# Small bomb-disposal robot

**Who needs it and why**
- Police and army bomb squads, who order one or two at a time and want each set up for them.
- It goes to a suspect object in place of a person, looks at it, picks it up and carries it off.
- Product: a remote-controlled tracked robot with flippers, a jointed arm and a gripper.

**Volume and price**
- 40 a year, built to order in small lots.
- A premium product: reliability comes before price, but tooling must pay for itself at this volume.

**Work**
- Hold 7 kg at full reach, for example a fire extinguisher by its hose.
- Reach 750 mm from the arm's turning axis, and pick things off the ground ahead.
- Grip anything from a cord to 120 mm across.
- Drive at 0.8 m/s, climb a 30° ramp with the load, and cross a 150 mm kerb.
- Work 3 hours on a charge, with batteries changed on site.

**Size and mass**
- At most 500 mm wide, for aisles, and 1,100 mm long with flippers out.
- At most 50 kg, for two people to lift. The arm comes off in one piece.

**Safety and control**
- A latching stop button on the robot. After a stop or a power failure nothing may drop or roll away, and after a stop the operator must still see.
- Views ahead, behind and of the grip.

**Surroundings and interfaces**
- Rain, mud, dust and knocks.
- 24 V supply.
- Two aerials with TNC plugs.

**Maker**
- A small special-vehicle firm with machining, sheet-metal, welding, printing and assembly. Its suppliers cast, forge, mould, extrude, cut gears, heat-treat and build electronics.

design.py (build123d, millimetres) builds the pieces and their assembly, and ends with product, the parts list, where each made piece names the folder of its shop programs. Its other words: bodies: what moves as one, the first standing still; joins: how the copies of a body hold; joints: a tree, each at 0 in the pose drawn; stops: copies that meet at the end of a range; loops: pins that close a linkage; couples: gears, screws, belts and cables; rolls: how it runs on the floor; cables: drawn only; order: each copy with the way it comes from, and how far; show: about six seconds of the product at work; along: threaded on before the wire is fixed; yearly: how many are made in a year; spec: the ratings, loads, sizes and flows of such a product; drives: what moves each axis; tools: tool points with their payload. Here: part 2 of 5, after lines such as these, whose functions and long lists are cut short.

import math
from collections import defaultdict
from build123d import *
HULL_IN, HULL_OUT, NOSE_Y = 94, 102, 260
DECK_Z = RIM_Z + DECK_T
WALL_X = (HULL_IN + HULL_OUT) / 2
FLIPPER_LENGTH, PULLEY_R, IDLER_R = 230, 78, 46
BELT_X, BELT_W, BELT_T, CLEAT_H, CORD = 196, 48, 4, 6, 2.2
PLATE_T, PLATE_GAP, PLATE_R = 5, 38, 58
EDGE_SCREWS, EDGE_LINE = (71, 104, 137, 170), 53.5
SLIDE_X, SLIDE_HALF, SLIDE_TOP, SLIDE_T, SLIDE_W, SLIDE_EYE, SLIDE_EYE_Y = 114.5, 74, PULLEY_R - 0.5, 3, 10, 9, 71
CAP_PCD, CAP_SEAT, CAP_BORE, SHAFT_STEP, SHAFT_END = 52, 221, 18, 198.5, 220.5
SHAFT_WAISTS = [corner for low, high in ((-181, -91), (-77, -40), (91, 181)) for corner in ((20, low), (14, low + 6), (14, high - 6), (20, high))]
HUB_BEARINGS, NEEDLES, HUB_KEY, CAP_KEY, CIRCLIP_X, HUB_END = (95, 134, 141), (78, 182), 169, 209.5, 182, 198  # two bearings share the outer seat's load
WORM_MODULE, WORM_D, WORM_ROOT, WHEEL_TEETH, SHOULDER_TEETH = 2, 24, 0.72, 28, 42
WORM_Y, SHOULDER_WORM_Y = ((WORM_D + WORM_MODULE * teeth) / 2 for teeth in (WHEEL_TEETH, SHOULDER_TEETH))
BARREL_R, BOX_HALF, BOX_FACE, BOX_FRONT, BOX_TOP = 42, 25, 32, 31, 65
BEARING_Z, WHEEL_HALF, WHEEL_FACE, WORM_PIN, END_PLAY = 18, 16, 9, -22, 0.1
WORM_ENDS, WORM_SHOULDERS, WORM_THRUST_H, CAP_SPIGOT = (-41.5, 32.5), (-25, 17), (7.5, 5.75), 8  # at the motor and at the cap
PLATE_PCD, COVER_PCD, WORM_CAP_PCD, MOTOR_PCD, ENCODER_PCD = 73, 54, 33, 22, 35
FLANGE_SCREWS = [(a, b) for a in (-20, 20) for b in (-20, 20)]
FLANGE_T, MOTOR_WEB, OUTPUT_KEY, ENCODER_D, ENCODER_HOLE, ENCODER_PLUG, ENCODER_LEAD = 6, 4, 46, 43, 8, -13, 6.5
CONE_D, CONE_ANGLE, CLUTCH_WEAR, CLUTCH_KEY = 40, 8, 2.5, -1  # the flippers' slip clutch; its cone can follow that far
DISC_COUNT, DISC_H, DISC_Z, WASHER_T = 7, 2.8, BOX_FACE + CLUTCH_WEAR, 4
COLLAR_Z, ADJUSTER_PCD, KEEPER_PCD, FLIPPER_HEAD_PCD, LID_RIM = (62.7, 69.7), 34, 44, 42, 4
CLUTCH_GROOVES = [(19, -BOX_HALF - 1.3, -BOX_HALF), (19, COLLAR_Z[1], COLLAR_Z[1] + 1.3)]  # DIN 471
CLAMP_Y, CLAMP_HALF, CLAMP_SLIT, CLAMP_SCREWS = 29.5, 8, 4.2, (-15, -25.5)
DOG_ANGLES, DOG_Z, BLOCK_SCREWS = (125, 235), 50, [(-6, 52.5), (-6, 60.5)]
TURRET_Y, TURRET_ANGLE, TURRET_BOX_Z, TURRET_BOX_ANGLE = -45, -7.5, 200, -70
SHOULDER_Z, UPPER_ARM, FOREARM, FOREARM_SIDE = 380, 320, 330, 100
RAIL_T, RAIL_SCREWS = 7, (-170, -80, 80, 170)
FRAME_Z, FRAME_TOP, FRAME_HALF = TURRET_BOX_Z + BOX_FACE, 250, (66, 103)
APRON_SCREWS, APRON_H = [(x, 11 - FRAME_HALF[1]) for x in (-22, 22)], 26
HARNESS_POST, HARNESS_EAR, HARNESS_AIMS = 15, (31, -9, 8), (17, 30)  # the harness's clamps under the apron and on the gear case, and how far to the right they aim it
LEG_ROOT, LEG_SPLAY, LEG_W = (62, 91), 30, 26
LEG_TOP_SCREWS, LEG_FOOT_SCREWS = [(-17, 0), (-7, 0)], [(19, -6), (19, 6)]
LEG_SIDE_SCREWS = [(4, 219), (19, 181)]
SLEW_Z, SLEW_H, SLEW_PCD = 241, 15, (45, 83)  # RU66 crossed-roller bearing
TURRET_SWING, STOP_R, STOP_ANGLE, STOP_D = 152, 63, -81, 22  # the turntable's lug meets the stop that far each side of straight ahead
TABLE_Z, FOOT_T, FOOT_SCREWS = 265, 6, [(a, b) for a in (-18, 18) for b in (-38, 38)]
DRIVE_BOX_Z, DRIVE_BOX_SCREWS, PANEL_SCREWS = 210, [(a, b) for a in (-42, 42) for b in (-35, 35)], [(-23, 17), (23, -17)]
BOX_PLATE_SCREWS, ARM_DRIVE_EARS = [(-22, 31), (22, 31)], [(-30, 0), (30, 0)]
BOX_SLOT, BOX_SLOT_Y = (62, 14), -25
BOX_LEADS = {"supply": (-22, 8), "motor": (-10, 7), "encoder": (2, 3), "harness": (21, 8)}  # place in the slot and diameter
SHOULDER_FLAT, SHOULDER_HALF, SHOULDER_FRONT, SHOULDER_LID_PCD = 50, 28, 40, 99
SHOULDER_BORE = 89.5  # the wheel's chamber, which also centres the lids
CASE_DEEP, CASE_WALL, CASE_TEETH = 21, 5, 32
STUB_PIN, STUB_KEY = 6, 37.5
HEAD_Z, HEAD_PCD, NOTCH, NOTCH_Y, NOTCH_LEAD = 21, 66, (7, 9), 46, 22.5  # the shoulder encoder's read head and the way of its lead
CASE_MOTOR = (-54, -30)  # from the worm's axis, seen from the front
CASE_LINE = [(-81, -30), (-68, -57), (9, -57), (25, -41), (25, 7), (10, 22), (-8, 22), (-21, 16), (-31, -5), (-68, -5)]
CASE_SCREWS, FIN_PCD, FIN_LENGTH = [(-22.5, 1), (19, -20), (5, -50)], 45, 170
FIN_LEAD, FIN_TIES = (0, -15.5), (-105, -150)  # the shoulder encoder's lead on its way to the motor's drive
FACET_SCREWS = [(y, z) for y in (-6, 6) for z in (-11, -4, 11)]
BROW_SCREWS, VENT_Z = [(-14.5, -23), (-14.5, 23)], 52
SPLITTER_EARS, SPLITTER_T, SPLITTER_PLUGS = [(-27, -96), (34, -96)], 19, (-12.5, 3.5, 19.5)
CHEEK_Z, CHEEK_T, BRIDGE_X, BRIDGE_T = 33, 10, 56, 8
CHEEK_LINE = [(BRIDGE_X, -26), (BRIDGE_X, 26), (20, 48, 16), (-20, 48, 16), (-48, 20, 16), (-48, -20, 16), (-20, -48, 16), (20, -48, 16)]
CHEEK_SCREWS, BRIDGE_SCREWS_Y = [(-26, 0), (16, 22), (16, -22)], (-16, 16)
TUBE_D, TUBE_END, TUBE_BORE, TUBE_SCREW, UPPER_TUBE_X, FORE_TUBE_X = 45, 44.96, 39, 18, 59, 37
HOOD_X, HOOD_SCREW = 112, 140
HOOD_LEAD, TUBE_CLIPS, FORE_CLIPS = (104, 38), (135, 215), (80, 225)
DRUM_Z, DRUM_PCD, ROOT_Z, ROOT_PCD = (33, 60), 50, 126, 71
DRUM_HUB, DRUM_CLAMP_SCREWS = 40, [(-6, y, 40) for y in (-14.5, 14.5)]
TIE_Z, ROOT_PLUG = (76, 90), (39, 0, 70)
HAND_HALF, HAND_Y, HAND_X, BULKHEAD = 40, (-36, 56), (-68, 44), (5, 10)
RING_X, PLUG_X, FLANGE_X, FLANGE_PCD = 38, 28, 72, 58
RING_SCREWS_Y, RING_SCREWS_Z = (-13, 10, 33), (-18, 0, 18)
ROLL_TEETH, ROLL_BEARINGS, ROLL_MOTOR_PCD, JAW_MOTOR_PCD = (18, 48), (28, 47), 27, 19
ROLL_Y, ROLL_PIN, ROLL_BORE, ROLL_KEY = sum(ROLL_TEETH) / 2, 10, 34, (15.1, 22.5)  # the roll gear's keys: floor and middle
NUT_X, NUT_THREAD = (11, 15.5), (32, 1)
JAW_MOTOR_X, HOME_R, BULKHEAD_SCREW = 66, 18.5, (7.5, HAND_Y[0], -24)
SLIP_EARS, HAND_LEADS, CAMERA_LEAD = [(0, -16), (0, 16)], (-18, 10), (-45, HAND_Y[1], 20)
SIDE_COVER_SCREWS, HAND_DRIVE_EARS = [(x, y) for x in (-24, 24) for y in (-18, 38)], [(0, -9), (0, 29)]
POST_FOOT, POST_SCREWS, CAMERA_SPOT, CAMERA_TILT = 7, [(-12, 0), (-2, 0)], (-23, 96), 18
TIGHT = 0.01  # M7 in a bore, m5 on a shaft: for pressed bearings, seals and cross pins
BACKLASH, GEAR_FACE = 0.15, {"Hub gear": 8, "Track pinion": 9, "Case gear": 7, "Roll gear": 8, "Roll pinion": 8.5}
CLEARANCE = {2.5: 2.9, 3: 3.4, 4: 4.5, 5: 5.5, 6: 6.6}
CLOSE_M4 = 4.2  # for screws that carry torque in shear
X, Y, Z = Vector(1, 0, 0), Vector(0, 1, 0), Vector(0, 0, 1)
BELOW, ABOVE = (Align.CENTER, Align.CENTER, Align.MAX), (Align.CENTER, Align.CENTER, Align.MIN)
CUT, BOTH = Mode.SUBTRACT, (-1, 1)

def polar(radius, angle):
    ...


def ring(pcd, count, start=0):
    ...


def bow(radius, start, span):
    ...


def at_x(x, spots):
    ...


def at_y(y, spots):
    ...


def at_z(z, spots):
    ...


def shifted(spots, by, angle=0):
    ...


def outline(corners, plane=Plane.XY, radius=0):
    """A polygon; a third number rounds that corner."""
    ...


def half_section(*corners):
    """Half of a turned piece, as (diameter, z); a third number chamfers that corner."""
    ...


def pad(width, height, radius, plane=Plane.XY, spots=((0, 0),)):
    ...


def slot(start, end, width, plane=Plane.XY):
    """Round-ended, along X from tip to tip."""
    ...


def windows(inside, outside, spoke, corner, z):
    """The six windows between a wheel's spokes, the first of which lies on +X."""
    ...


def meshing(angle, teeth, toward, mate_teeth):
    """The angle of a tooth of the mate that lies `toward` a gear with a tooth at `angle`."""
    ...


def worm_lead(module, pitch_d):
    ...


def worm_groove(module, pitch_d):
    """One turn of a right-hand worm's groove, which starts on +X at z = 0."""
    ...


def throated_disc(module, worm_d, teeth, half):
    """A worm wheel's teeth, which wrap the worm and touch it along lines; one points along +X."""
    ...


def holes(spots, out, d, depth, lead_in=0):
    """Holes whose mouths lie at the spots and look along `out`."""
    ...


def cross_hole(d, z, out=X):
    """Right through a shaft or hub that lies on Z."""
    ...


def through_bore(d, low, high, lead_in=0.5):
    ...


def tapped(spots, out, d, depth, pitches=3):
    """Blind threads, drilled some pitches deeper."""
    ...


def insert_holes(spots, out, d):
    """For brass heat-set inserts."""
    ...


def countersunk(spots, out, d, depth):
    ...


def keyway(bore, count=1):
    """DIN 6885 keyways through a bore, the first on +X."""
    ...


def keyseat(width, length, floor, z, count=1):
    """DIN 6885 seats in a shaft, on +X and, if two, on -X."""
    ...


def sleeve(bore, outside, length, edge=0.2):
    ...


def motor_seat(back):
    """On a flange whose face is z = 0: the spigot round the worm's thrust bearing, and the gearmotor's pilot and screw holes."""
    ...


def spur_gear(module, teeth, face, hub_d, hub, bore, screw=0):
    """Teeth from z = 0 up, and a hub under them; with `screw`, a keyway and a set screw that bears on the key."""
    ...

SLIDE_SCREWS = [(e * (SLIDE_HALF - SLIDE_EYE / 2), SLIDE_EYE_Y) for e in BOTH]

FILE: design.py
def make_slide_carrier():
    """Spaces the plates and carries two slide rails, between which the belt's lugs pass; X runs along the belt from the pulley's axis."""
    top, foot, first, last = SLIDE_TOP - SLIDE_T, EDGE_LINE - 4, SLIDE_X - SLIDE_HALF + 1, SLIDE_X + SLIDE_HALF - 1
    bays = [(a + b) / 2 for a, b in zip(EDGE_SCREWS, EDGE_SCREWS[1:])]
    with BuildPart() as piece:
        with BuildSketch() as side:
            add(outline([(first, top, 2), (first, top - 6.5, 3), (EDGE_SCREWS[0] - 4, foot, 4), (EDGE_SCREWS[-1] + 4, foot, 3.9), (EDGE_SCREWS[-1] + 4, 58, 8), (last, top - 6, 2.5), (last, top, 2)]))
            add(pad(28, 12.5, 4.2, spots=[(x, 64) for x in bays]), mode=CUT)
            add(pad(25, 20, 1, spots=[(x, 52) for x in bays]), mode=CUT)
            add(outline([(47.5, 69), (68.5, 55), (68.5, 70.2)], radius=2.7), mode=CUT)
        extrude(amount=PLATE_GAP / 2 - SLIDE_W, both=True)
        with BuildSketch():
            add(side.sketch)
            add(pad(2 * (SLIDE_HALF - SLIDE_EYE) - 0.4, 40, 3.2, spots=[(SLIDE_X, top - 20)]), mode=Mode.INTERSECT)
        extrude(amount=PLATE_GAP / 2, both=True)
        holes(at_z(PLATE_GAP / 2, shifted(SLIDE_SCREWS, (SLIDE_X, 0))), Z, 3, PLATE_GAP)
        for out in BOTH:
            tapped([(x, EDGE_LINE, out * PLATE_GAP / 2) for x in EDGE_SCREWS], Z * out, 4, 13)
    return piece.part


def make_slide_rail():
    under, eye, low = SLIDE_TOP - SLIDE_T, SLIDE_HALF - SLIDE_EYE, SLIDE_EYE_Y - SLIDE_EYE / 2
    with BuildPart() as piece:
        half = [(eye, under, 3.1), (eye, low, 4.4), (SLIDE_HALF, low, 4.4), (SLIDE_HALF, SLIDE_TOP, 6)]
        extrude(outline(half + [(-x, y, r) for x, y, r in half[::-1]]), SLIDE_W, Z)
        countersunk(at_z(SLIDE_W, SLIDE_SCREWS), Z, 3, SLIDE_W)
    return piece.part


def make_idler():
    half, d, seat = PLATE_GAP / 2 - 1, 2 * IDLER_R, 18.94
    with BuildPart() as piece:
        revolve(half_section((seat, -half, 0.5), (d, -half, 1), (d, -8), (d - 6, -8), (d - 6, 8), (d, 8), (d, half, 1), (seat, half, 0.5), (seat, half - 5), (16, half - 5),
                             (16, 5 - half), (seat, 5 - half)), Axis.Z)  # seats for 6800 bearings
        extrude(windows(13.5, IDLER_R - 6, 3, 4.3, -half), 2 * half, mode=CUT)
    return piece.part


def make_idler_axle():
    half = PLATE_GAP / 2
    with BuildPart() as piece:
        revolve(half_section((0, -half), (10, -half, 0.4), (10, 6 - half), (12, 6 - half), (12, half - 6), (10, half - 6), (10, half, 0.4), (0, half)), Axis.Z)
        for side in BOTH:
            tapped([(0, 0, side * half)], Z * side, 5, 11)
    return piece.part


def make_hub_cap():
    """The shaft ends just under its seat, so the end screw clamps it against the shaft's step."""
    face = BELT_X + BELT_W / 2
    with BuildPart() as piece:
        revolve(half_section((CAP_BORE, SHAFT_STEP, 0.3), (31.96, SHAFT_STEP, 0.5), (31.96, face), (66, face), (66, face + 4, 1), (28, face + 4, 0.3), (28, CAP_SEAT), (CAP_BORE, CAP_SEAT)), Axis.Z)
        holes(at_z(face + 4, ring(CAP_PCD, 6, 30)), Z, CLOSE_M4, 4)
        keyway(CAP_BORE, 2)
    return piece.part


def make_cap_washer():
    return sleeve(CLEARANCE[6], 27, 2.5, 0.3)


def make_flipper_shaft():
    grooves = [corner for d, low, high in CLUTCH_GROOVES for corner in ((20, low), (d, low), (d, high), (20, high))]
    end = [(20, SHAFT_STEP, 0.3), (CAP_BORE, SHAFT_STEP), (CAP_BORE, SHAFT_END, 0.5), (0, SHAFT_END)]
    with BuildPart() as piece:
        revolve(half_section(*[(d, -z, *rest) for d, z, *rest in end[::-1]], *sorted(grooves + SHAFT_WAISTS, key=lambda corner: corner[1]), *end), Axis.Z)  # seats hardened, then ground to h6
        keyseat(6, 28, 6.5, CLUTCH_KEY, 2)
        for side in BOTH:
            keyseat(6, 20, 5.5, side * CAP_KEY, 2)
            tapped([(0, 0, side * SHAFT_END)], Z * side, 6, 12)
            holes([(0, 0, side * SHAFT_END)], Z * side, 6, 1, 0.5)
    return piece.part


# ---- Worm gearbox
def worm_bore(height, back):
    """The worm's bearing seats (6002 at the motor, AXK1226 at the cap) and the threads of its cap."""
    holes([(-back, height, 0)], -X, 32, back + WORM_SHOULDERS[0] + 0.5, 0.5)
    holes([(-back, height, 0)], -X, 31.5, back + WORM_SHOULDERS[1] + 4.5)
    holes([(BOX_FRONT + 20, height, 0)], X, 40.5, 20)
    holes([(BOX_FRONT, height, 0)], X, 26, 14, 0.3)
    tapped(at_x(BOX_FRONT, shifted(ring(WORM_CAP_PCD, 6, 30), (height, 0))), X, 3, 6, pitches=2)  # they stop short of the wheel's chamber


def make_gear_housing():
    with BuildPart() as piece:
        with BuildSketch() as side:
            Circle(BARREL_R)
            add(outline([(0, 0), (BOX_FRONT, 0), (BOX_FRONT, BOX_TOP, 2), (-BARREL_R, BOX_TOP), (-BARREL_R, 0)]))
            fillet(side.vertices().sort_by_distance((BOX_FRONT, 28))[0], 8.5)
        extrude(amount=BOX_HALF, both=True)
        through_bore(63, -BOX_HALF, BOX_HALF)
        with BuildSketch():  # relieved between the screws
            for start, span in ((-23, 26), (69, 42), (157, 46), (247, 46)):
                SlotArc(bow(29.5, start, span), 18)
        extrude(amount=BOX_HALF, both=True, mode=CUT)
        for face in BOTH:
            tapped(at_z(face * BOX_HALF, ring(PLATE_PCD, 4, 45)), Z * face, 4, 7)
        worm_bore(WORM_Y, BARREL_R)
        tapped(at_x(-BARREL_R, shifted(FLANGE_SCREWS, (WORM_Y, 0))), -X, 4, 8)
        holes([(-BARREL_R, WORM_Y + y, z) for y, z in ((19.5, 10), (19.5, -10), (10, -19.5))], -X, 7, 61)  # lightening, under the flange
        holes([(-BARREL_R, WORM_Y + 10, 19.5)], -X, 7, 30)
        holes([(-BARREL_R, WORM_Y + y, z) for y, z in ((20.5, 0), (2.5, -20.5), (2.5, 20.5))], -X, 5.2, 58)
        tapped(at_z(BOX_HALF, BLOCK_SCREWS), Z, 4, 7.5)
    return piece.part


def make_bearing_plate():
    with BuildPart() as piece:
        revolve(half_section((32 - TIGHT, BEARING_Z, 0.5), (40, BEARING_Z, 0.5), (40, BOX_HALF - 2), (62.96, BOX_HALF - 2, 0.5), (62.96, BOX_HALF), (2 * BARREL_R, BOX_HALF),
                             (2 * BARREL_R, BOX_FACE, 0.5), (28, BOX_FACE, 0.3), (28, BEARING_Z + 7), (32 - TIGHT, BEARING_Z + 7)), Axis.Z)  # 6804 bearing, 20 x 28 seal
        countersunk(at_z(BOX_FACE, ring(PLATE_PCD, 4, 45)), Z, 4, 7)
        tapped(at_z(BOX_FACE, ring(COVER_PCD, 8, 22.5)), Z, 3, 6)
        tapped(at_z(BOX_FACE, ring(ENCODER_PCD, 2)), Z, 2.5, 4.5)
        holes(at_z(BOX_HALF - 2, ring(50.5, 8)), -Z, 10, 7)  # lightening
    return piece.part


def make_clutch_lid():
    """Closes a flipper gearbox. On one side three washers keep the 6904 bearing in its H7 seat; on the other the bearing follows the clutch's cone."""
    rim = BOX_HALF + LID_RIM
    with BuildPart() as piece:
        revolve(half_section((37, WHEEL_HALF, 0.5), (50, WHEEL_HALF, 0.5), (50, BOX_HALF - 2), (62.96, BOX_HALF - 2, 0.5), (62.96, BOX_HALF), (2 * BARREL_R, BOX_HALF),
                             (2 * BARREL_R, rim, 0.5), (48, rim), (48, BOX_FACE, 0.5), (32, BOX_FACE, 0.3), (32, BOX_HALF), (37, BOX_HALF)), Axis.Z)
        countersunk(at_z(rim, ring(PLATE_PCD, 4, 45)), Z, 4, LID_RIM)
        tapped(at_z(WHEEL_HALF, ring(KEEPER_PCD, 3, 90)), -Z, 3, 7)
        tapped(at_z(BOX_FACE, ring(FLIPPER_HEAD_PCD, 2)), Z, 2.5, 4.5)
    return piece.part


def encoder_cover(cable_hole):
    with BuildPart() as piece:
        revolve(half_section((44, 0), (62, 0), (62, 13, 1), (0, 13), (0, 11), (44, 11)), Axis.Z)
        holes(at_z(13, ring(COVER_PCD, 8, 22.5)), Z, CLEARANCE[3], 13)
        with BuildSketch(Plane.XY.offset(7)):
            with PolarLocations(COVER_PCD / 2 + 4, 8, 22.5):
                SlotCenterToCenter(8, 7)
        extrude(amount=6, mode=CUT)
        if cable_hole:
            holes([(0, 0, 13)], Z, 8, 2, 0.5)
        else:
            holes([(-31, 0, ENCODER_LEAD)], -X, 4.5, 10)  # encoder lead
    return piece.part


def make_encoder_cap():
    return encoder_cover(False)


def make_cable_cap():
    return encoder_cover(True)


def make_encoder_board():
    with BuildPart() as piece:
        Cylinder(ENCODER_D / 2, 1.6, align=ABOVE)
        holes([(0, 0, 1.6)], Z, ENCODER_HOLE, 1.6)
        holes(at_z(1.6, ring(ENCODER_PCD, 2)), Z, 2.7, 1.6)
    return piece.part


def make_worm_cap():
    """Its spigot holds the worm's HK1210 needle cup and backs the thrust bearing."""
    cup, low = 15.97, -CAP_SPIGOT
    with BuildPart() as piece:
        revolve(half_section((0, low + 10), (cup, low + 10), (cup, low, 0.3), (25.96, low, 0.3), (25.96, 0), (40, 0), (40, 3, 0.5), (14, 3), (14, 5, 0.5), (0, 5)), Axis.Z)
        holes(at_z(3, ring(WORM_CAP_PCD, 6, 30)), Z, CLEARANCE[3], 3)
    return piece.part


def worm_blank():
    (back, front), (low, high) = WORM_ENDS, WORM_SHOULDERS
    with BuildPart() as piece:
        revolve(half_section((0, back), (15 + TIGHT, back, 0.5), (15 + TIGHT, low), (18.6, low), (18.6, -13), (WORM_D + 2 * WORM_MODULE, -13, 2), (WORM_D + 2 * WORM_MODULE, 13, 2),
                             (18.6, 13), (18.6, high), (12, high), (12, front, 0.5), (0, front)), Axis.Z)
        holes([(0, 0, back)], -Z, 10, 27.5, 0.3)
        holes([(0, 0, back)], -Z, 9.7, 52)
        cross_hole(4 - TIGHT, WORM_PIN)
    return piece.part


def make_worm():
    with BuildPart() as piece:
        add(worm_blank())
        groove = worm_groove(WORM_MODULE, WORM_D)
        for turn in range(-3, 3):
            with Locations((0, 0, turn * worm_lead(WORM_MODULE, WORM_D))):
                add(groove, mode=CUT)
    return piece.part


# The worm wheels come throated from a gear maker, in CuAl10Fe5Ni5. By DIN 3996 their flanks bear 480 to 575 MPa at the rated torques, of 660 allowed.
def worm_wheel(teeth, bore, hub):
    with BuildPart() as piece:
        add(throated_disc(WORM_MODULE, WORM_D, teeth, WHEEL_FACE))
        for side in BOTH:
            holes([(0, 0, side * WHEEL_FACE)], Z * side, WORM_MODULE * teeth - 11, WHEEL_FACE - 2.5)
        Cylinder(hub / 2, 2 * WHEEL_HALF)
        through_bore(bore, -WHEEL_HALF, WHEEL_HALF)
        keyway(bore)
    return piece.part


def make_worm_wheel():
    return worm_wheel(WHEEL_TEETH, 20, 30)


def cone_corner(z):
    return CONE_D + 2 * z * math.tan(math.radians(CONE_ANGLE)), z


def make_flipper_wheel():
    """The clutch's cone presses it against the clutch's flange, which keeps it in line with the worm. The bore's narrow end is relieved, so wear leaves no step."""
    narrow = cone_corner(CLUTCH_WEAR + 0.5 - WHEEL_FACE)
    with BuildPart() as piece:
        add(throated_disc(WORM_MODULE, WORM_D, WHEEL_TEETH, WHEEL_FACE))
        revolve(half_section((0, -WHEEL_FACE), (narrow[0], -WHEEL_FACE), narrow, cone_corner(WHEEL_FACE), (0, WHEEL_FACE)), Axis.Z, mode=CUT)
    return piece.part


CONE_LINE = [cone_corner(CLUTCH_WEAR - WHEEL_FACE), cone_corner(WHEEL_FACE)]


def make_clutch_cone():
    """Hardened and ground. It slides on two keys."""
    with BuildPart() as piece:
        revolve(half_section((20.04, CONE_LINE[0][1], 0.3), *CONE_LINE, (30, WHEEL_FACE), (30, WHEEL_HALF, 1), (20.04, WHEEL_HALF, 0.3)), Axis.Z)
        holes(at_z(CONE_LINE[0][1], ring(29, 6, 30)), -Z, 4.5, 14)
        keyway(20, 2)
    return piece.part


def make_clutch_flange():
    """Its face is hardened and ground."""
    with BuildPart() as piece:
        revolve(half_section((20.04, WHEEL_FACE, 0.3), (50, WHEEL_FACE, 0.3), (50, WHEEL_FACE + 2), (32, WHEEL_FACE + 5), (28, WHEEL_HALF), (20.04, WHEEL_HALF, 0.3)), Axis.Z)
        keyway(20, 2)
    return piece.part


def make_clutch_sleeve():
    """Takes the springs' force through the gearbox's seal."""
    return sleeve(20.04, 25, DISC_Z - BOX_HALF, 0.3)


def make_pressure_ring():
    return sleeve(20.1, 41, WASHER_T, 0.3)


def make_clutch_collar():
    """A circlip backs it, and its three screws load the springs."""
    thickness = COLLAR_Z[1] - COLLAR_Z[0]
    with BuildPart() as piece:
        add(sleeve(20.04, 44, thickness, 0.3))
        holes(at_z(thickness, ring(ADJUSTER_PCD, 3)), Z, 5, thickness)
    return piece.part


def make_wheel_spacer():
    return sleeve(20.1, 24, BEARING_Z - WHEEL_HALF - END_PLAY)


def make_joint_shaft():
    with BuildPart() as piece:
        revolve(half_section((9, -27, 0.5), (20, -27, 0.5), (20, DRUM_Z[1], 0.5), (9, DRUM_Z[1], 0.5)), Axis.Z)
        keyseat(6, 2 * WHEEL_HALF, 6.5, 0)
        keyseat(6, 25, 6.5, OUTPUT_KEY, 2)
        for angle in DOG_ANGLES:  # the points of the drum's two safety screws stand free in these
            holes([(*polar(10, angle), DOG_Z)], polar(1, angle), 4.5, 7)
    return piece.part


ALL_ROUND, BESIDE_CLAMP = (X, Y, -X, -Y), (X, Y, -Y)


def tube_screw_holes(z, outside, d, ways=ALL_ROUND):
    """Radial holes round a tube on Z."""
    for out in ways:
        holes([Z * z + out * outside / 2], out, d, outside / 2 - TUBE_BORE / 2 + 1)


def make_tube_socket():
    """Its collar is slit in a T and clamps the tube, which three radial screws clock."""
    with BuildPart() as piece:
        extrude(pad(2 * BOX_HALF, 2 * BOX_HALF, 4), -FLANGE_T)
        with BuildSketch(Plane.XY.offset(-FLANGE_T)) as collar:
            Circle(24.8)
            add(pad(2 * CLAMP_HALF, 16, 1.5, spots=[(0, CLAMP_Y - 4)]))
            fillet(collar.vertices().filter_by_position(Axis.Y, 20, 25), 3.2)
        extrude(amount=-25)
        holes([(0, 0, -FLANGE_T - 25)], -Z, TUBE_D, 25, 0.5)
        with Locations((0, 15, -FLANGE_T)):
            for wide, long in ((CLAMP_SLIT, 25), (2 * BOX_HALF, CLAMP_SLIT)):
                Box(wide, 20, long, align=(Align.CENTER, Align.MIN, Align.MAX), mode=CUT)
        motor_seat(FLANGE_T)
        holes(at_z(0, FLANGE_SCREWS), Z, CLEARANCE[4], FLANGE_T)
        holes(at_z(-FLANGE_T - 25, FLANGE_SCREWS), -Z, 7.4, 25)  # room for the screws' heads
        for side, d in ((1, CLEARANCE[4]), (-1, 4)):
            holes([(side * CLAMP_HALF, CLAMP_Y, z) for z in CLAMP_SCREWS], X * side, d, CLAMP_HALF)
        tube_screw_holes(-FLANGE_T - TUBE_SCREW, 50, CLEARANCE[3], (X, -X, -Y))
    return piece.part


def link_tube(length):
    """Its first end is bonded with epoxy; the other is clamped, so that the motor in it can come out."""
    with BuildPart() as piece:
        end = [(TUBE_BORE, 0, 0.5), (TUBE_END, 0, 0.5), (TUBE_END, 28), (TUBE_D, 29)]
        revolve(half_section(*end, *[(d, length - z, *rest) for d, z, *rest in end[::-1]]), Axis.Z)
        tube_screw_holes(TUBE_SCREW, TUBE_D, 3)
        tube_screw_holes(length - TUBE_SCREW, TUBE_D, 3, BESIDE_CLAMP)
    return piece.part


def make_upper_tube():
    with BuildPart() as piece:
        add(link_tube(UPPER_ARM - BARREL_R - FLANGE_T - UPPER_TUBE_X))
        holes([(TUBE_D / 2, 0, HOOD_X - UPPER_TUBE_X)], X, 14, 8)  # cable way under the hood
        holes([(TUBE_D / 2, 0, HOOD_SCREW - UPPER_TUBE_X)], X, 3, 5)
        holes([(0, -TUBE_D / 2, x - UPPER_TUBE_X) for x in TUBE_CLIPS], -Y, 3, 5)
    return piece.part


def make_forearm_tube():
    with BuildPart() as piece:
        add(link_tube(FOREARM - BARREL_R - FLANGE_T - FORE_TUBE_X))
        holes([(TUBE_D / 2, 0, x - FORE_TUBE_X) for x in FORE_CLIPS], X, 3, 5)
    return piece.part


def make_motor_can():  # covers the turret's motor
    with BuildPart() as piece:
        revolve(half_section((38, 0), (TUBE_END, 0, 0.5), (TUBE_END, 27, 0.5), (41, 27), (41, 123, 1.5), (12, 123), (12, 121), (38, 121)), Axis.Z)
        tube_screw_holes(TUBE_SCREW, TUBE_D, 3, BESIDE_CLAMP)
    return piece.part


# ---- Arm base: the origin lies on the turret's axis
LEGS = [((sx * LEG_ROOT[0], sy * LEG_ROOT[1]), sy * (90 - sx * (90 - LEG_SPLAY))) for sx in (1, -1) for sy in BOTH]


def make_rail():
    half = [(HULL_OUT, 178, 3), (88, 178, 3), (88, 130, 9), (66, 120, 3), (66, 82, 3), (88, 72, 9)]
    with BuildPart() as piece:
        extrude(outline(half + [(x, -y, r) for x, y, r in half[::-1]]), RAIL_T, Z)
        with Locations(*[(WALL_X, e * y, RAIL_T) for e in BOTH for y in (10, 30, 50, 142, 156)]):
            Box(40, 7, 6, mode=CUT)  # cross slots for accessories
        holes([(WALL_X, y, RAIL_T) for y in RAIL_SCREWS], Z, CLEARANCE[4], RAIL_T)
        countersunk(at_z(0, [spot for leg in LEGS[:2] for spot in shifted(LEG_FOOT_SCREWS, *leg)]), -Z, 4, RAIL_T)
    return piece.part


def make_leg():
    foot = DECK_Z + RAIL_T
    with BuildPart() as piece:
        extrude(outline([(10, foot), (28, foot), (31, 172, 3), (31, 184, 3), (7, 226), (0, FRAME_Z), (-23, FRAME_Z), (-23, 210, 3), (-13, 205, 9), (10, 168, 9)], Plane.XZ), LEG_W / 2, both=True)
        for floor, top in ((8, 217), (15, 205), (23, 192)):  # hollowed from the inner side
            extrude(pad(LEG_W - 7, top - 169, 6.2, Plane.YZ.offset(floor), [(0, (top + 169) / 2)]), -50, mode=CUT)
        tapped(at_z(FRAME_Z, LEG_TOP_SCREWS), Z, 4, 10)
        tapped(at_z(foot, LEG_FOOT_SCREWS), -Z, 4, 11)
        for side in BOTH:
            tapped(at_y(side * LEG_W / 2, LEG_SIDE_SCREWS), Y * side, 3, 6)
    return piece.part


def make_base_frame():
    wide, long = FRAME_HALF
    with BuildPart() as piece:
        extrude(outline([(-long, FRAME_Z), (long, FRAME_Z), (long, FRAME_TOP - 6), (long - 6, FRAME_TOP), (6 - long, FRAME_TOP), (-long, FRAME_TOP - 6)], Plane.YZ), wide, both=True)
        under, corner = Plane.XY.offset(FRAME_Z), [(44, 30), (62, 30), (62, 74)]
        half = [(20, 51), *corner, (38, 74)]
        rear = half + [(38, 95)]
        for line in (rear + [(-x, y) for x, y in rear[::-1]], [(-x, -y) for x, y in half + [(30, 85), (0, 85), (0, 51)]], [(x, -y) for x, y in corner + [(20, 74), (20, 52)]]):
            extrude(outline(line, under, 6.5), 16, Z, mode=CUT)
        for x, length in ((56, 54), (-56, 32)):
            extrude(pad(13, length, 6.2, under, [(x, 0)]), 16, mode=CUT)
        extrude(slot(0, 58, 8, under.rotated((0, 0, TURRET_BOX_ANGLE + 90))), 1.5, mode=CUT)  # drain
        stop = polar(STOP_R, STOP_ANGLE)
        holes([(*stop, FRAME_TOP)], Z, 14, 4, 0.3)
        holes([(*stop, FRAME_Z)], -Z, CLEARANCE[5], 14)
        holes([(*stop, FRAME_Z)], -Z, 9.5, 10)
        holes([(0, 0, FRAME_TOP)], Z, 95, FRAME_TOP - SLEW_Z, 0.5)  # H7 seat of the RU66 bearing
        holes([(0, 0, SLEW_Z)], Z, 70, 2)
        holes([(0, 0, SLEW_Z)], Z, 38, SLEW_Z - FRAME_Z)
        tapped(at_z(SLEW_Z, ring(SLEW_PCD[1], 8, 22.5)), Z, 4, SLEW_Z - FRAME_Z)
        countersunk(at_z(SLEW_Z - 2, ring(COVER_PCD, 8, 22.5 + TURRET_BOX_ANGLE)), Z, 3, 7)
        legs = at_z(FRAME_TOP, [spot for leg in LEGS for spot in shifted(LEG_TOP_SCREWS, *leg)] + APRON_SCREWS)
        holes(legs, Z, CLEARANCE[4], FRAME_TOP - FRAME_Z)
        holes(legs, Z, 8, 6)
        tapped([(-wide, y, DRIVE_BOX_Z + z) for y, z in BOX_PLATE_SCREWS], -X, 4, 10)
        holes([(-wide, y, DRIVE_BOX_Z + z) for y, z in DRIVE_BOX_SCREWS if z > 0], -X, CLEARANCE[4], 5)
    return piece.part


def make_turret_stop():
    with BuildPart() as piece:
        revolve(half_section((0, -3.8), (13.96, -3.8, 0.4), (13.96, 0), (STOP_D, 0), (STOP_D, 13, 1), (0, 13)), Axis.Z)
        tapped([(0, 0, -3.8)], -Z, 5, 9.5)
    return piece.part


def make_apron():
    """The beam between the front legs, which shields the turret's gearbox."""
    with BuildPart() as piece:
        extrude(outline([(-44, -FRAME_HALF[1]), (44, -FRAME_HALF[1]), (44, -100), (31, -92, 6.5), (31, -86), (-31, -86), (-31, -92, 6.5), (-44, -100)], Plane.XY.offset(FRAME_Z)), APRON_H, -Z)
        extrude(pad(70, 14, 3, Plane.XZ.offset(FRAME_HALF[1]), [(0, FRAME_Z - 12)]), -2, mode=CUT)
        extrude(pad(34, 16, 6.2, Plane.XY.offset(FRAME_Z), [(0, -90)]), -APRON_H, mode=CUT)
        tapped(at_z(FRAME_Z, APRON_SCREWS), Z, 4, 10)
        tapped(at_z(FRAME_Z - APRON_H, APRON_SCREWS[:1]), -Z, 4, 8)  # for the harness's post
    return piece.part


def make_box_plate():
    with BuildPart() as piece:
        extrude(pad(96, 80, 4), 4)
        holes(at_z(4, DRIVE_BOX_SCREWS + ARM_DRIVE_EARS), Z, 4, 4)
        countersunk(at_z(4, BOX_PLATE_SCREWS), Z, 4, 4)
        extrude(pad(*BOX_SLOT, 6.5, spots=[(0, BOX_SLOT_Y)]), 4, mode=CUT)  # cable way
    return piece.part


def make_cable_seal():
    with BuildPart() as piece:
        extrude(pad(*BOX_SLOT, 6.5), 4)
        for x, d in BOX_LEADS.values():
            holes([(x, 0, 4)], Z, d, 4)
    return piece.part


def make_drive_box():
    """Tapers from the frame out to its face plate; four long screws stand free at its corners."""
    def section(z, width, height, corner):
        a, b = width / 2, height / 2
        return outline([(a, corner - b), (a, b - corner), (a - corner, b), (corner - a, b), (-a, b - corner), (-a, corner - b), (corner - a, -b), (a - corner, -b)], Plane.XY.offset(z))

    with BuildPart() as piece:
        loft([section(0, 96, 80, 16), section(42, 86, 78, 11)])
        extrude(pad(94, 80, 4, Plane.XY.offset(42)), 4)
        loft([pad(72, 60, 4, Plane.XY.offset(46)), pad(66, 54, 3, Plane.XY.offset(54))])
        extrude(pad(56, 44, 3, Plane.XY.offset(52)), 2, mode=CUT)
        loft([section(0, 91, 75, 15), section(42, 81, 73, 10)], mode=CUT)
        extrude(pad(62, 50, 3, Plane.XY.offset(42)), 7, mode=CUT)
        holes(at_z(46, DRIVE_BOX_SCREWS), Z, CLEARANCE[4], 4)
        with Locations(*at_z(52, PANEL_SCREWS)):
            Cylinder(4.5, 10, align=BELOW)
        insert_holes(at_z(52, PANEL_SCREWS), Z, 3)
    return piece.part


def make_turntable():
    """Its skirt covers the slewing bearing, and a lug at its back meets the turret's stop."""
    seat, bore = SLEW_Z + SLEW_H, 20.2  # the slewing bearing centres it, the shaft only turns it
    skirt, lug = FRAME_TOP + 0.5, 180 - TURRET_SWING - math.degrees(math.asin(STOP_D / 2 / STOP_R))
    with BuildPart() as piece:
        with BuildSketch(Plane.XY.offset(seat + 1).rotated((0, 0, STOP_ANGLE + 270))) as plan:
            Polygon((0, 0), polar(99, -lug), polar(99, lug), align=None)
            Circle(STOP_R + 2, mode=Mode.INTERSECT)
            Circle(50)
            fillet([plan.vertices().sort_by_distance(polar(50, side * lug))[0] for side in BOTH], 6.2)
            Circle(40, mode=CUT)
        extrude(amount=6.5)
        revolve(half_section((bore, FRAME_Z + 2, 0.5), (34.97, FRAME_Z + 2, 0.5), (34.97, seat), (58, seat), (58, seat + 1), (96, seat + 1), (96, skirt), (100, skirt), (100, TABLE_Z, 1.5),
                             (bore, TABLE_Z)), Axis.Z)
        keyway(20, 2)
        countersunk(at_z(TABLE_Z, ring(SLEW_PCD[0], 8, 22.5)), Z, 4, TABLE_Z - seat)
        holes(at_z(TABLE_Z, FOOT_SCREWS), Z, 5, TABLE_Z - seat)
    return piece.part


# ---- Shoulder: the housing lies as a gearbox does, so its X points back and its Y down
SHOULDER_FOOT = SHOULDER_Z - TABLE_Z
CASE_IDLER = shifted([(math.hypot(*CASE_MOTOR) / 2, math.sqrt(CASE_TEETH ** 2 - math.hypot(*CASE_MOTOR) ** 2 / 4))], (0, 0), math.degrees(math.atan2(*CASE_MOTOR[::-1])))[0]
CASE_WAY = 153  # where the set screw of the worm's gear points
IDLER_TOOTH = meshing(CASE_WAY, CASE_TEETH, math.degrees(math.atan2(*CASE_IDLER[::-1])), CASE_TEETH)
PINION_TOOTH = meshing(IDLER_TOOTH, CASE_TEETH, math.degrees(math.atan2(CASE_MOTOR[1] - CASE_IDLER[1], CASE_MOTOR[0] - CASE_IDLER[0])), CASE_TEETH)
PINION_WAY = math.remainder(PINION_TOOTH + 90, 360 / CASE_TEETH) - 90
FIN_SCREWS = [polar(FIN_PCD / 2, angle) for angle in (120, 240)]
LID_SCREWS = [spot for spot in ring(SHOULDER_LID_PCD, 8, 22.5) if spot[1] < 30]
HEAD_SCREWS = ring(HEAD_PCD, 3, 30)


def make_shoulder_housing():
    flat, edge = SHOULDER_FLAT, SHOULDER_FLAT * math.tan(math.pi / 8)
    with BuildPart() as piece:
        extrude(outline([(-SHOULDER_FRONT, SHOULDER_FOOT), (-SHOULDER_FRONT, flat + edge - SHOULDER_FRONT - 3, 8.5), (-flat, edge), (-flat, -edge), (-edge, -flat), (edge, -flat), (flat, -edge),
                         (flat, edge), (BOX_FRONT, flat + edge - BOX_FRONT, 8.5), (BOX_FRONT, SHOULDER_FOOT)]), SHOULDER_HALF, both=True)
        with Locations((0, SHOULDER_FOOT, 0)):
            Box(52, FOOT_T, 90, align=(Align.CENTER, Align.MAX, Align.CENTER))
        extrude(pad(48, 30, 8.5, spots=[(-3, 93)]), SHOULDER_HALF, both=True, mode=CUT)  # cable way
        through_bore(SHOULDER_BORE, -SHOULDER_HALF, SHOULDER_HALF)
        for face in BOTH:
            extrude(pad(48, 20, 6.5, Plane.XY.offset(face * SHOULDER_HALF), [(-3, 64)]), 9, both=True, mode=CUT)
        for face in BOTH:
            tapped(at_z(face * SHOULDER_HALF, LID_SCREWS), Z * face, 3, 8)
        worm_bore(SHOULDER_WORM_Y, SHOULDER_FRONT)
        holes([(-SHOULDER_FRONT, SHOULDER_WORM_Y + 18, z) for z in (-12.5, 12.5)], -X, 7, 64)  # lightening, under the gear case
        tapped([(-SHOULDER_FRONT, SHOULDER_WORM_Y - y, -x) for x, y in CASE_SCREWS], -X, 4, 8)
        holes(at_x(-SHOULDER_FLAT, [(y, -z) for y, z in FACET_SCREWS] + BROW_SCREWS), -X, 3, 9)
        with Locations((0, NOTCH_Y + 4, -SHOULDER_HALF)):  # the encoder's lead is laid in here
            Box(NOTCH[0], 14, NOTCH[1], align=ABOVE, mode=CUT)
        holes([(-SHOULDER_FLAT, 0, -3.5)], -X, 10, 8)  # grease port
        tapped([(-x, -y, -SHOULDER_HALF) for x, y in SPLITTER_EARS], -Z, 3, 7)
        countersunk(at_y(SHOULDER_FOOT - FOOT_T, FOOT_SCREWS), -Y, 5, FOOT_T)
    return piece.part


def make_shoulder_lid():
    with BuildPart() as piece:
        with BuildSketch(Plane.XY.offset(SHOULDER_HALF)):
            RegularPolygon(SHOULDER_FLAT, 8, major_radius=False, rotation=22.5)
        extrude(amount=BOX_FACE - SHOULDER_HALF)
        revolve(half_section((0, BEARING_Z), (46, BEARING_Z), (46, SHOULDER_HALF), (0, SHOULDER_HALF)), Axis.Z)
        revolve(half_section((85, SHOULDER_HALF), (85, 26), (SHOULDER_BORE - 0.08, 26, 0.5), (SHOULDER_BORE - 0.08, SHOULDER_HALF)), Axis.Z)
        holes([(0, 0, BEARING_Z)], -Z, 37 - TIGHT, 7, 0.5)  # seat of the 6805 bearing
        holes([(0, 0, BOX_FACE)], Z, 35 - TIGHT, 7, 0.5)  # seat of the 28 x 35 seal
        with Locations(*at_z(HEAD_Z, HEAD_SCREWS)):  # posts for the encoder's read head
            Cylinder(3, SHOULDER_HALF - HEAD_Z, align=ABOVE)
        tapped(at_z(HEAD_Z, HEAD_SCREWS), -Z, 2.5, 4.5)
        countersunk(at_z(BOX_FACE, LID_SCREWS), Z, 3, 4)
    return piece.part


def make_lead_seal():
    """The lid squeezes it into the housing's notch."""
    with BuildPart() as piece:
        Box(NOTCH[0] + 0.2, NOTCH[1] + 1, 4, align=(Align.CENTER, Align.MIN, Align.MIN))
        holes([(0, NOTCH_LEAD - SHOULDER_HALF + NOTCH[1], 4)], Z, 3, 4)
    return piece.part


def make_cheek_sleeve():
    """Stands between a bearing's inner ring and its cheek, and the seal runs on it."""
    return sleeve(25.04, 28, CHEEK_Z - BEARING_Z - 7, 0.3)


def make_port_cover():
    with BuildPart() as piece:
        extrude(pad(22, 54, 2), 2)
        holes(at_z(2, FACET_SCREWS), Z, CLEARANCE[3], 2)
    return piece.part


def make_shoulder_wheel():
    return worm_wheel(SHOULDER_TEETH, 25, 40)


def make_shoulder_spacer():
    return sleeve(25.1, 29, BEARING_Z - WHEEL_HALF - END_PLAY)


def make_shoulder_shaft():
    with BuildPart() as piece:
        revolve(half_section((14, -55, 0.5), (25, -55, 0.5), (25, 55, 0.5), (14, 55, 0.5)), Axis.Z)
        keyseat(8, 2 * WHEEL_HALF, 8.5, 0)
        for side in BOTH:
            keyseat(8, 20, 8.5, side * (CHEEK_Z + CHEEK_T))
    return piece.part

def make_gear_case():
    """The origin lies on the worm's axis, and Z points forward."""
    x, y, z = HARNESS_EAR
    with BuildPart() as piece:
        extrude(outline(CASE_LINE, radius=8.5), CASE_DEEP, Z)
        extrude(outline([(20, y), (x + 5, y), (x + 5, y - 10, 3), (25, y - 21, 8.5), (25, y - 26), (20, y - 26)]), z + 5, Z)  # ear for the harness's clamp
        tapped([HARNESS_EAR], Y, 4, 8)
        revolve(half_section((0, 0), (31.96, 0), (31.96, -5.5, 0.3), (0, -5.5)), Axis.Z)
        holes(at_z(CASE_DEEP, [(0, 0), CASE_IDLER, CASE_MOTOR]), Z, 36.5, CASE_DEEP - CASE_WALL)
        extrude(outline([(-1, -23), (10, -23), (21, -31), (21, -39), (16, -44), (-1, -44)], Plane.XY.offset(CASE_WALL), 6.2), CASE_DEEP, Z, mode=CUT)
        holes([(0, 0, -5.5)], -Z, 29, 7.5)  # seat of the worm's thrust bearing
        holes([(0, 0, CASE_WALL)], Z, 13, CASE_WALL)
        holes(at_z(0, [CASE_MOTOR]), -Z, 16, CASE_WALL, 0.3)
        holes(at_z(CASE_WALL, [CASE_IDLER]), Z, 16, CASE_WALL, 0.3)
        holes(at_z(CASE_WALL, shifted(ring(MOTOR_PCD, 4), CASE_MOTOR)), Z, CLEARANCE[3], CASE_WALL)
        holes(at_z(CASE_DEEP, CASE_SCREWS), Z, CLEARANCE[4], CASE_DEEP)
        holes(at_z(CASE_DEEP, shifted(FIN_SCREWS, CASE_MOTOR)), Z, CLEARANCE[3], CASE_DEEP)
        for spot, angle in (((0, 0), CASE_WAY), (CASE_MOTOR, PINION_WAY)):  # plugged ways to the gears' set screws
            holes(at_z(CASE_DEEP - 3.5, shifted([polar(28, angle)], spot)), polar(1, angle), 4, 12)
    return piece.part


def make_case_lid():
    with BuildPart() as piece:
        extrude(outline(CASE_LINE, radius=8.5), 3, Z)
        holes(at_z(3, CASE_SCREWS), Z, CLEARANCE[4], 3)
        holes(at_z(3, shifted(FIN_SCREWS, CASE_MOTOR)), Z, CLEARANCE[3], 3)
        holes(at_z(3, [CASE_MOTOR]), Z, 12, 3)
        holes(at_z(3, shifted(ring(28, 4, 45), CASE_MOTOR)), Z, 3, 3)
    return piece.part


def make_crank_cap():
    """Covers the end of the motor's shaft."""
    with BuildPart() as piece:
        revolve(half_section((12, 0), (36, 0), (36, 3, 0.5), (17, 3), (17, 9, 1), (0, 9), (0, 7), (12, 7)), Axis.Z)
        holes(at_z(3, ring(28, 4, 45)), Z, CLEARANCE[3], 3)
    return piece.part


FIN_LINE = [(25, -6), (25, 6)] + ring(57, 6)[1:]
FIN_TOP = FIN_LINE[2][1]


def fin_section():
    with BuildSketch() as sketch:
        add(outline(FIN_LINE))
        Circle(21, mode=CUT)
        half = [(22.5, 5.3), (13, 21.8), (0, 21)]
        add(outline(half + [(x, -y) for x, y in half[::-1]]), mode=CUT)
        with Locations(*FIN_SCREWS):
            Circle(3.6)
        with Locations(*[Rot(0, 0, angle) * Pos(25, y) for angle in (90, 150, 210) for y in (-9, -3, 3, 9)]):
            SlotOverall(4.2, 3, mode=CUT)
    return sketch.sketch


def make_finned_cover():
    """An extruded sleeve over the shoulder's motor."""
    with BuildPart() as piece:
        extrude(fin_section(), FIN_LENGTH, Z)
        tapped(at_z(0, FIN_SCREWS), -Z, 3, 9)
        tapped(at_z(FIN_LENGTH, FIN_SCREWS), Z, 3, 9)
        holes([(9, FIN_TOP, VENT_Z)], Y, 2, 8)  # vent
    return piece.part


def make_vent_cover():
    """Keeps rain from the finned cover's vent, which breathes along the grooves under it."""
    with BuildPart() as piece:
        extrude(pad(14, 36, 2), 10)
        chamfer(piece.edges().group_by(Axis.Z)[-1], 1)
        extrude(pad(10, 18, 4.5, spots=[(2, -24)]), 2)
        with Locations((2, -28)):
            Cylinder(4, 6, align=ABOVE)
        extrude(pad(10, 32, 1), 8, mode=CUT)
    return piece.part


def make_fin_end_plate():
    with BuildPart() as piece:
        extrude(outline(FIN_LINE, radius=2), 2, Z)
        holes(at_z(2, FIN_SCREWS), Z, CLEARANCE[3], 2)
        holes([(0, 0, 2)], Z, 12.2, 2)  # M12 gland
        holes(at_z(2, [FIN_LEAD]), Z, 8, 2)
    return piece.part


def make_case_gear():
    return spur_gear(1, CASE_TEETH, GEAR_FACE["Case gear"], 19, 6, 10, 2.5)


def make_idler_gear():
    return spur_gear(1, CASE_TEETH, GEAR_FACE["Case gear"], 15, 6, 10)


def make_idler_pin():
    with BuildPart() as piece:
        revolve(half_section((0, 0), (16.05, 0, 0.4), (16.05, CASE_WALL), (19, CASE_WALL), (19, CASE_WALL + 2.3), (9.9, CASE_WALL + 2.3), (9.9, CASE_DEEP, 0.4), (0, CASE_DEEP)), Axis.Z)
    return piece.part


def make_stub_shaft():
    with BuildPart() as piece:
        revolve(half_section((0, 0), (9.98, 0, 0.4), (9.98, 44, 0.4), (0, 44)), Axis.Z)
        cross_hole(4.2, STUB_PIN, Y)
        keyseat(3, 10, 3.2, STUB_KEY)
    return piece.part


def make_cheek():
    with BuildPart() as piece:
        extrude(outline(CHEEK_LINE), CHEEK_T, Z)
        Cylinder(20, 21, align=ABOVE)
        holes([(0, 0, 0)], -Z, 25, 21, 0.5)
        keyway(25)
        holes(at_z(0, CHEEK_SCREWS), -Z, CLEARANCE[3], CHEEK_T)
        holes(at_z(0, CHEEK_SCREWS), -Z, 6.5, 6)
        with BuildSketch(Plane.XY.offset(CHEEK_T)):  # pockets under the cover
            for start, span in ((-24, 48), (84, 66), (210, 66)):
                SlotArc(bow(33.5, start, span), 22)
        extrude(amount=2.5 - CHEEK_T, mode=CUT)
        tapped([(BRIDGE_X, y, CHEEK_T / 2) for y in BRIDGE_SCREWS_Y], X, 5, 12)
    return piece.part


def make_cheek_cover():
    """A flat face that blends into upright sides."""
    rim = outline([(BRIDGE_X + 7, -25), (BRIDGE_X + 7, 25)] + CHEEK_LINE[2:], radius=10)
    with BuildPart() as piece:
        extrude(rim, 16, Z)
        fillet(piece.edges().group_by(Axis.Z)[-1], 9)
        offset(amount=-1.8, openings=piece.faces().sort_by(Axis.Z)[0])
        with Locations(*CHEEK_SCREWS):
            Cylinder(4, 15, align=ABOVE)
        insert_holes(at_z(0, CHEEK_SCREWS), -Z, 3)
    return piece.part


def make_bridge():
    """Z runs up the arm from the cheeks' ends, Y across."""
    with BuildPart() as piece:
        extrude(pad(52, 2 * (CHEEK_Z + CHEEK_T) - 0.4, 2), BRIDGE_T)
        Cylinder(24.8, 30, align=ABOVE)
        holes([(0, 0, 30)], Z, TUBE_D, 30 - UPPER_TUBE_X + BRIDGE_X, 0.5)
        holes([(x, side * (CHEEK_Z + CHEEK_T / 2), BRIDGE_T) for x in BRIDGE_SCREWS_Y for side in BOTH], Z, CLEARANCE[5], BRIDGE_T)
        tube_screw_holes(UPPER_TUBE_X - BRIDGE_X + TUBE_SCREW, 50, CLEARANCE[3])
    return piece.part


def make_cable_hood():
    """Rides on the upper tube, in whose coordinates it stands, and hides the harness's branch."""
    with BuildPart() as piece:
        extrude(outline([(88, 12), (168, 12), (168, 23), (88, 62, 14)]), 15, both=True)
        fillet(piece.edges().group_by(Axis.Z)[0] + piece.edges().group_by(Axis.Z)[-1], 4)
        extrude(outline([(91, 10), (132, 10), (132, 37), (91, 57, 11)]), 11.5, both=True, mode=CUT)
        holes([(80, 0, 0)], -X, TUBE_D, 100)
        holes([(HOOD_SCREW, 60, 0)], Y, CLEARANCE[3], 60)
        holes([(HOOD_SCREW, 60, 0)], Y, 7, 31)
        holes([(*HOOD_LEAD, -15)], -Z, 8, 4)
    return piece.part


# ---- Elbow and wrist
def make_drum():
    """It slides on by hand until its lip meets the shaft's end. Two screws then draw its slit hub shut."""
    low, high = DRUM_Z
    with BuildPart() as piece:
        revolve(half_section((20, low, 0.5), (DRUM_HUB, low), (DRUM_HUB, high - 4), (78, high - 4), (78, low), (83, low, 0.5), (83, high, 1), (31.96, high), (31.96, high + 2, 0.4),
                             (15, high + 2), (15, high), (20, high)), Axis.Z)  # H7 bore
        keyway(20, 2)
        with Locations((0, 0, low)):
            Box(CLAMP_SLIT, DRUM_HUB + 2, 22, align=ABOVE, mode=CUT)
        holes(at_z(high, ring(DRUM_PCD, 6, 30)), Z, CLOSE_M4, 4)
        holes(DRUM_CLAMP_SCREWS, X, 9, 40)  # the clamp screws and the ways to them
        holes(DRUM_CLAMP_SCREWS, -X, CLEARANCE[5], 6)
        holes(DRUM_CLAMP_SCREWS, -X, 5, 26)
        for angle in DOG_ANGLES:  # two dog-point screws and the ways to them
            holes([(*polar(42, angle), DOG_Z)], polar(1, angle), CLEARANCE[6], 6)
            holes([(*polar(DRUM_HUB / 2, angle), DOG_Z)], polar(1, angle), 6, 15)
    return piece.part


def make_forearm_root():
    low = DRUM_Z[1]
    with BuildPart() as piece:
        with BuildSketch(Plane.XY.offset(low)):
            Circle(39)
            Polygon(polar(39, -66), (39, -26), (39, 26), polar(39, 66), align=None)
        extrude(amount=ROOT_Z - low)
        with Locations(Plane((39, 0, FOREARM_SIDE), z_dir=X)):
            Cylinder(24.8, 23, align=ABOVE)
        with BuildSketch(Plane.XY.offset(ROOT_Z)):
            Circle(32)
            for start in (82, 202):
                SlotArc(bow(26, start, 76), 19)
        extrude(amount=low + 8 - ROOT_Z, mode=CUT)
        holes([(0, 0, low)], -Z, 32, 8, 0.5)
        holes([(62, 0, FOREARM_SIDE)], X, TUBE_D, 62 - FORE_TUBE_X, 0.5)
        holes([(62, 0, FOREARM_SIDE)], X, 20, 36)
        holes(at_z(low, ring(DRUM_PCD, 6, 30)), -Z, 4, 8)
        tapped(at_z(ROOT_Z, ring(ROOT_PCD, 3, 60)), Z, 3, 8)
        holes([(0, -39, z) for z in TIE_Z], -Y, 3, 8)
        holes([ROOT_PLUG], X, 4, 9)  # drain, closed by a screw
        for out in (Y, -Y, Z, -Z):
            holes([Vector(FORE_TUBE_X + TUBE_SCREW, 0, FOREARM_SIDE) + out * 25], out, CLEARANCE[3], 5)
    return piece.part


def make_root_cover():
    with BuildPart() as piece:
        Cylinder(39, 2, align=ABOVE)
        holes(at_z(2, ring(ROOT_PCD, 3, 60)), Z, CLEARANCE[3], 2)
        holes([(0, 0, 2)], Z, 12.2, 2)  # M12 gland
    return piece.part


# ---- Hand
def hand_section(x, half=HAND_HALF, low=HAND_Y[0], high=HAND_Y[1], corner=12):
    return outline([(low, corner - half), (low + corner, -half), (high - corner, -half), (high, corner - half), (high, half - corner), (high - corner, half),
                    (low + corner, half), (low, half - corner)], Plane.YZ.offset(x))


def hand_room(x, less=0):
    return pad(84 - less, 68 - less, 14 - less / 2, Plane.YZ.offset(x), [(9, 2)])


RING_SCREWS = [([(RING_X, y, HAND_HALF) for y in RING_SCREWS_Y], Z)] + [([(RING_X, y, z) for z in RING_SCREWS_Z], Y * side) for side, y in zip(BOTH, HAND_Y)]
TAIL_FIXINGS = [(Vector(HAND_X[0] + 6, y, z), out, wall) for y, z, out, wall in ((-4, HAND_HALF, Z, 4.2), (-4, -HAND_HALF, -Z, 8.2), (HAND_Y[0], 0, -Y, 3.2))]


def make_wrist_housing():
    back, front = HAND_X
    with BuildPart() as piece:
        extrude(hand_section(back), front - back, X)
        extrude(hand_room(BULKHEAD[1]), front - BULKHEAD[1], mode=CUT)
        with BuildSketch(Plane.YZ.offset(back)) as room:
            with Locations((9, 2)):
                RectangleRounded(84, 68, 14)
        extrude(amount=BULKHEAD[0] - back, mode=CUT)
        holes([(BULKHEAD[1], 0, 0)], X, 28, 5)
        holes([(BULKHEAD[1], 0, HOME_R)], X, 4, 5)  # the roll's home switch
        tapped([BULKHEAD_SCREW], -Y, 3, 6)
        holes([(BULKHEAD[0], ROLL_Y, 0)], -X, 21, 5)
        holes(at_x(BULKHEAD[1], shifted(ring(ROLL_MOTOR_PCD, 4, 45), (ROLL_Y, 0))), X, CLEARANCE[3], 5)
        holes([(0, 0, -HAND_HALF)], -Z, 32, 2.5, 0.5)
        holes([(0, 0, -HAND_HALF)], -Z, 9, 8)
        holes(at_z(-HAND_HALF, ring(DRUM_PCD, 6, 30)), -Z, 4, 14)
        holes(at_z(HAND_HALF, SIDE_COVER_SCREWS + HAND_DRIVE_EARS), Z, 3, 6)
        holes([(*HAND_LEADS, HAND_HALF)], Z, 14, 4)
        holes([CAMERA_LEAD], Y, 5.5, 6)
        holes(at_y(HAND_Y[1], POST_SCREWS), Y, 4, 6)
        for spots, out in RING_SCREWS:
            holes(spots, out, CLEARANCE[4], 6)
        for spot, out, wall in TAIL_FIXINGS:
            holes([spot], out, CLEARANCE[4], wall)
    return piece.part


def make_motor_cover():
    """The hand's tail. Its plug enters the wrist housing and carries the slip ring."""
    back = HAND_X[0]
    with BuildPart() as piece:
        loft([hand_section(back), hand_section(back - 10, 34, -28, 54), hand_section(back - 80, 32, -26, 53), hand_section(back - 84, 29, -23, 50, 11)], ruled=True)
        loft([hand_section(back, 31, -25, 51, 11), hand_section(back - 80, 29, -23, 50, 11)], mode=CUT)
        extrude(hand_room(back, 0.4), 12)
        extrude(pad(38, 36, 16, Plane.YZ.offset(back), [(31, 0)]), 12, mode=CUT)
        extrude(pad(12, 14, 4, Plane.YZ.offset(back), [(12, 22), (12, -20)]), 12, mode=CUT)  # cable ways
        holes([(back + 12, 0, 0)], X, 22.4, 12)
        insert_holes(at_x(back + 12, SLIP_EARS), X, 3)
        for spot, out, wall in TAIL_FIXINGS:
            insert_holes([spot - out * wall], out, 4)
        extrude(pad(16, 36, 3, Plane.XZ.offset(-52), [(back - 58, 0)]), -4)  # rest pad
    return piece.part


def make_side_cover():
    with BuildPart() as piece:
        loft([pad(60, 68, 4, spots=[(0, 10)]), pad(56, 64, 4, Plane.XY.offset(19), [(0, 10)]), pad(46, 56, 4, Plane.XY.offset(24), [(0, 10)])], ruled=True)
        with BuildSketch():
            with Locations((0, 10)):
                RectangleRounded(51, 59, 3)
            with Locations(*SIDE_COVER_SCREWS):
                Circle(6, mode=CUT)
        extrude(amount=19, mode=CUT)
        holes(at_z(24, SIDE_COVER_SCREWS), Z, CLEARANCE[3], 24)
        extrude(pad(14, 14, 3.5, Plane.XY.offset(16), [(x * 1.14, 10 + (y - 10) * 1.12) for x, y in SIDE_COVER_SCREWS]), 8, mode=CUT)
    return piece.part


def make_roll_housing():
    back, front = ROLL_BEARINGS
    with BuildPart() as piece:
        extrude(hand_section(HAND_X[1]), 12, X)
        extrude(hand_room(PLUG_X, 0.1), HAND_X[1] - PLUG_X)
        with Locations(Plane.YZ.offset(HAND_X[1])):
            Cylinder(32, 19, align=ABOVE)
        holes([(back, 0, 0)], -X, 47, 7, 0.5)  # H7 seats for 6807 bearings
        holes([(63, 0, 0)], X, 47, 63 - front, 0.5)
        holes([(63, 0, 0)], X, 43.5, 63 - back)
        extrude(pad(14, 52, 6.2, Plane.YZ.offset(back), [(34, 0)]), 25, mode=CUT)
        holes(at_x(back, [(-23.5, 27), (-21, -25.5), (21.5, 28), (20, -25)]), -X, 10, 25)
        for (spots, out), wall in zip(RING_SCREWS, (4, 3, 5)):
            tapped(spots, out, 4, wall + 7)
    return piece.part


def make_spindle():
    """Two keys turn it. Its nut clamps the gear, the bearings' inner rings and their spacer against its shoulder."""
    (start, end), d, seat = NUT_X, NUT_THREAD[0], ROLL_BORE - 0.02
    with BuildPart() as piece:
        revolve(half_section((26.5, start, 0.5), (d, start, 0.5), (d, end - 0.5), (d - 1.5, end - 0.5), (d - 1.5, end + 1.5), (seat, end + 1.5), (seat, PLUG_X + 0.4),
                             (35, PLUG_X + 1), (35, ROLL_BEARINGS[1] + 7), (40, ROLL_BEARINGS[1] + 7, 0.5), (40, FLANGE_X - 8),
                             (70, FLANGE_X - 8, 0.5), (70, FLANGE_X, 1), (31.96, FLANGE_X), (31.96, FLANGE_X + 2, 0.4), (26, FLANGE_X + 2), (26, FLANGE_X), (7, FLANGE_X),
                             (7, JAW_MOTOR_X + 2.2), (13, JAW_MOTOR_X + 2.2), (13, JAW_MOTOR_X), (26.5, JAW_MOTOR_X)), Axis.Z)
        keyseat(5, 10, *ROLL_KEY, 2)
        holes(at_z(FLANGE_X, ring(FLANGE_PCD, 4, 45)), Z, 4, 8)
        holes(at_z(FLANGE_X, ring(JAW_MOTOR_PCD, 3, 60)), Z, CLEARANCE[3], FLANGE_X - JAW_MOTOR_X)
    return piece.part


def make_spindle_spacer():
    return sleeve(35.1, 38.5, ROLL_BEARINGS[1] - ROLL_BEARINGS[0] - 7)
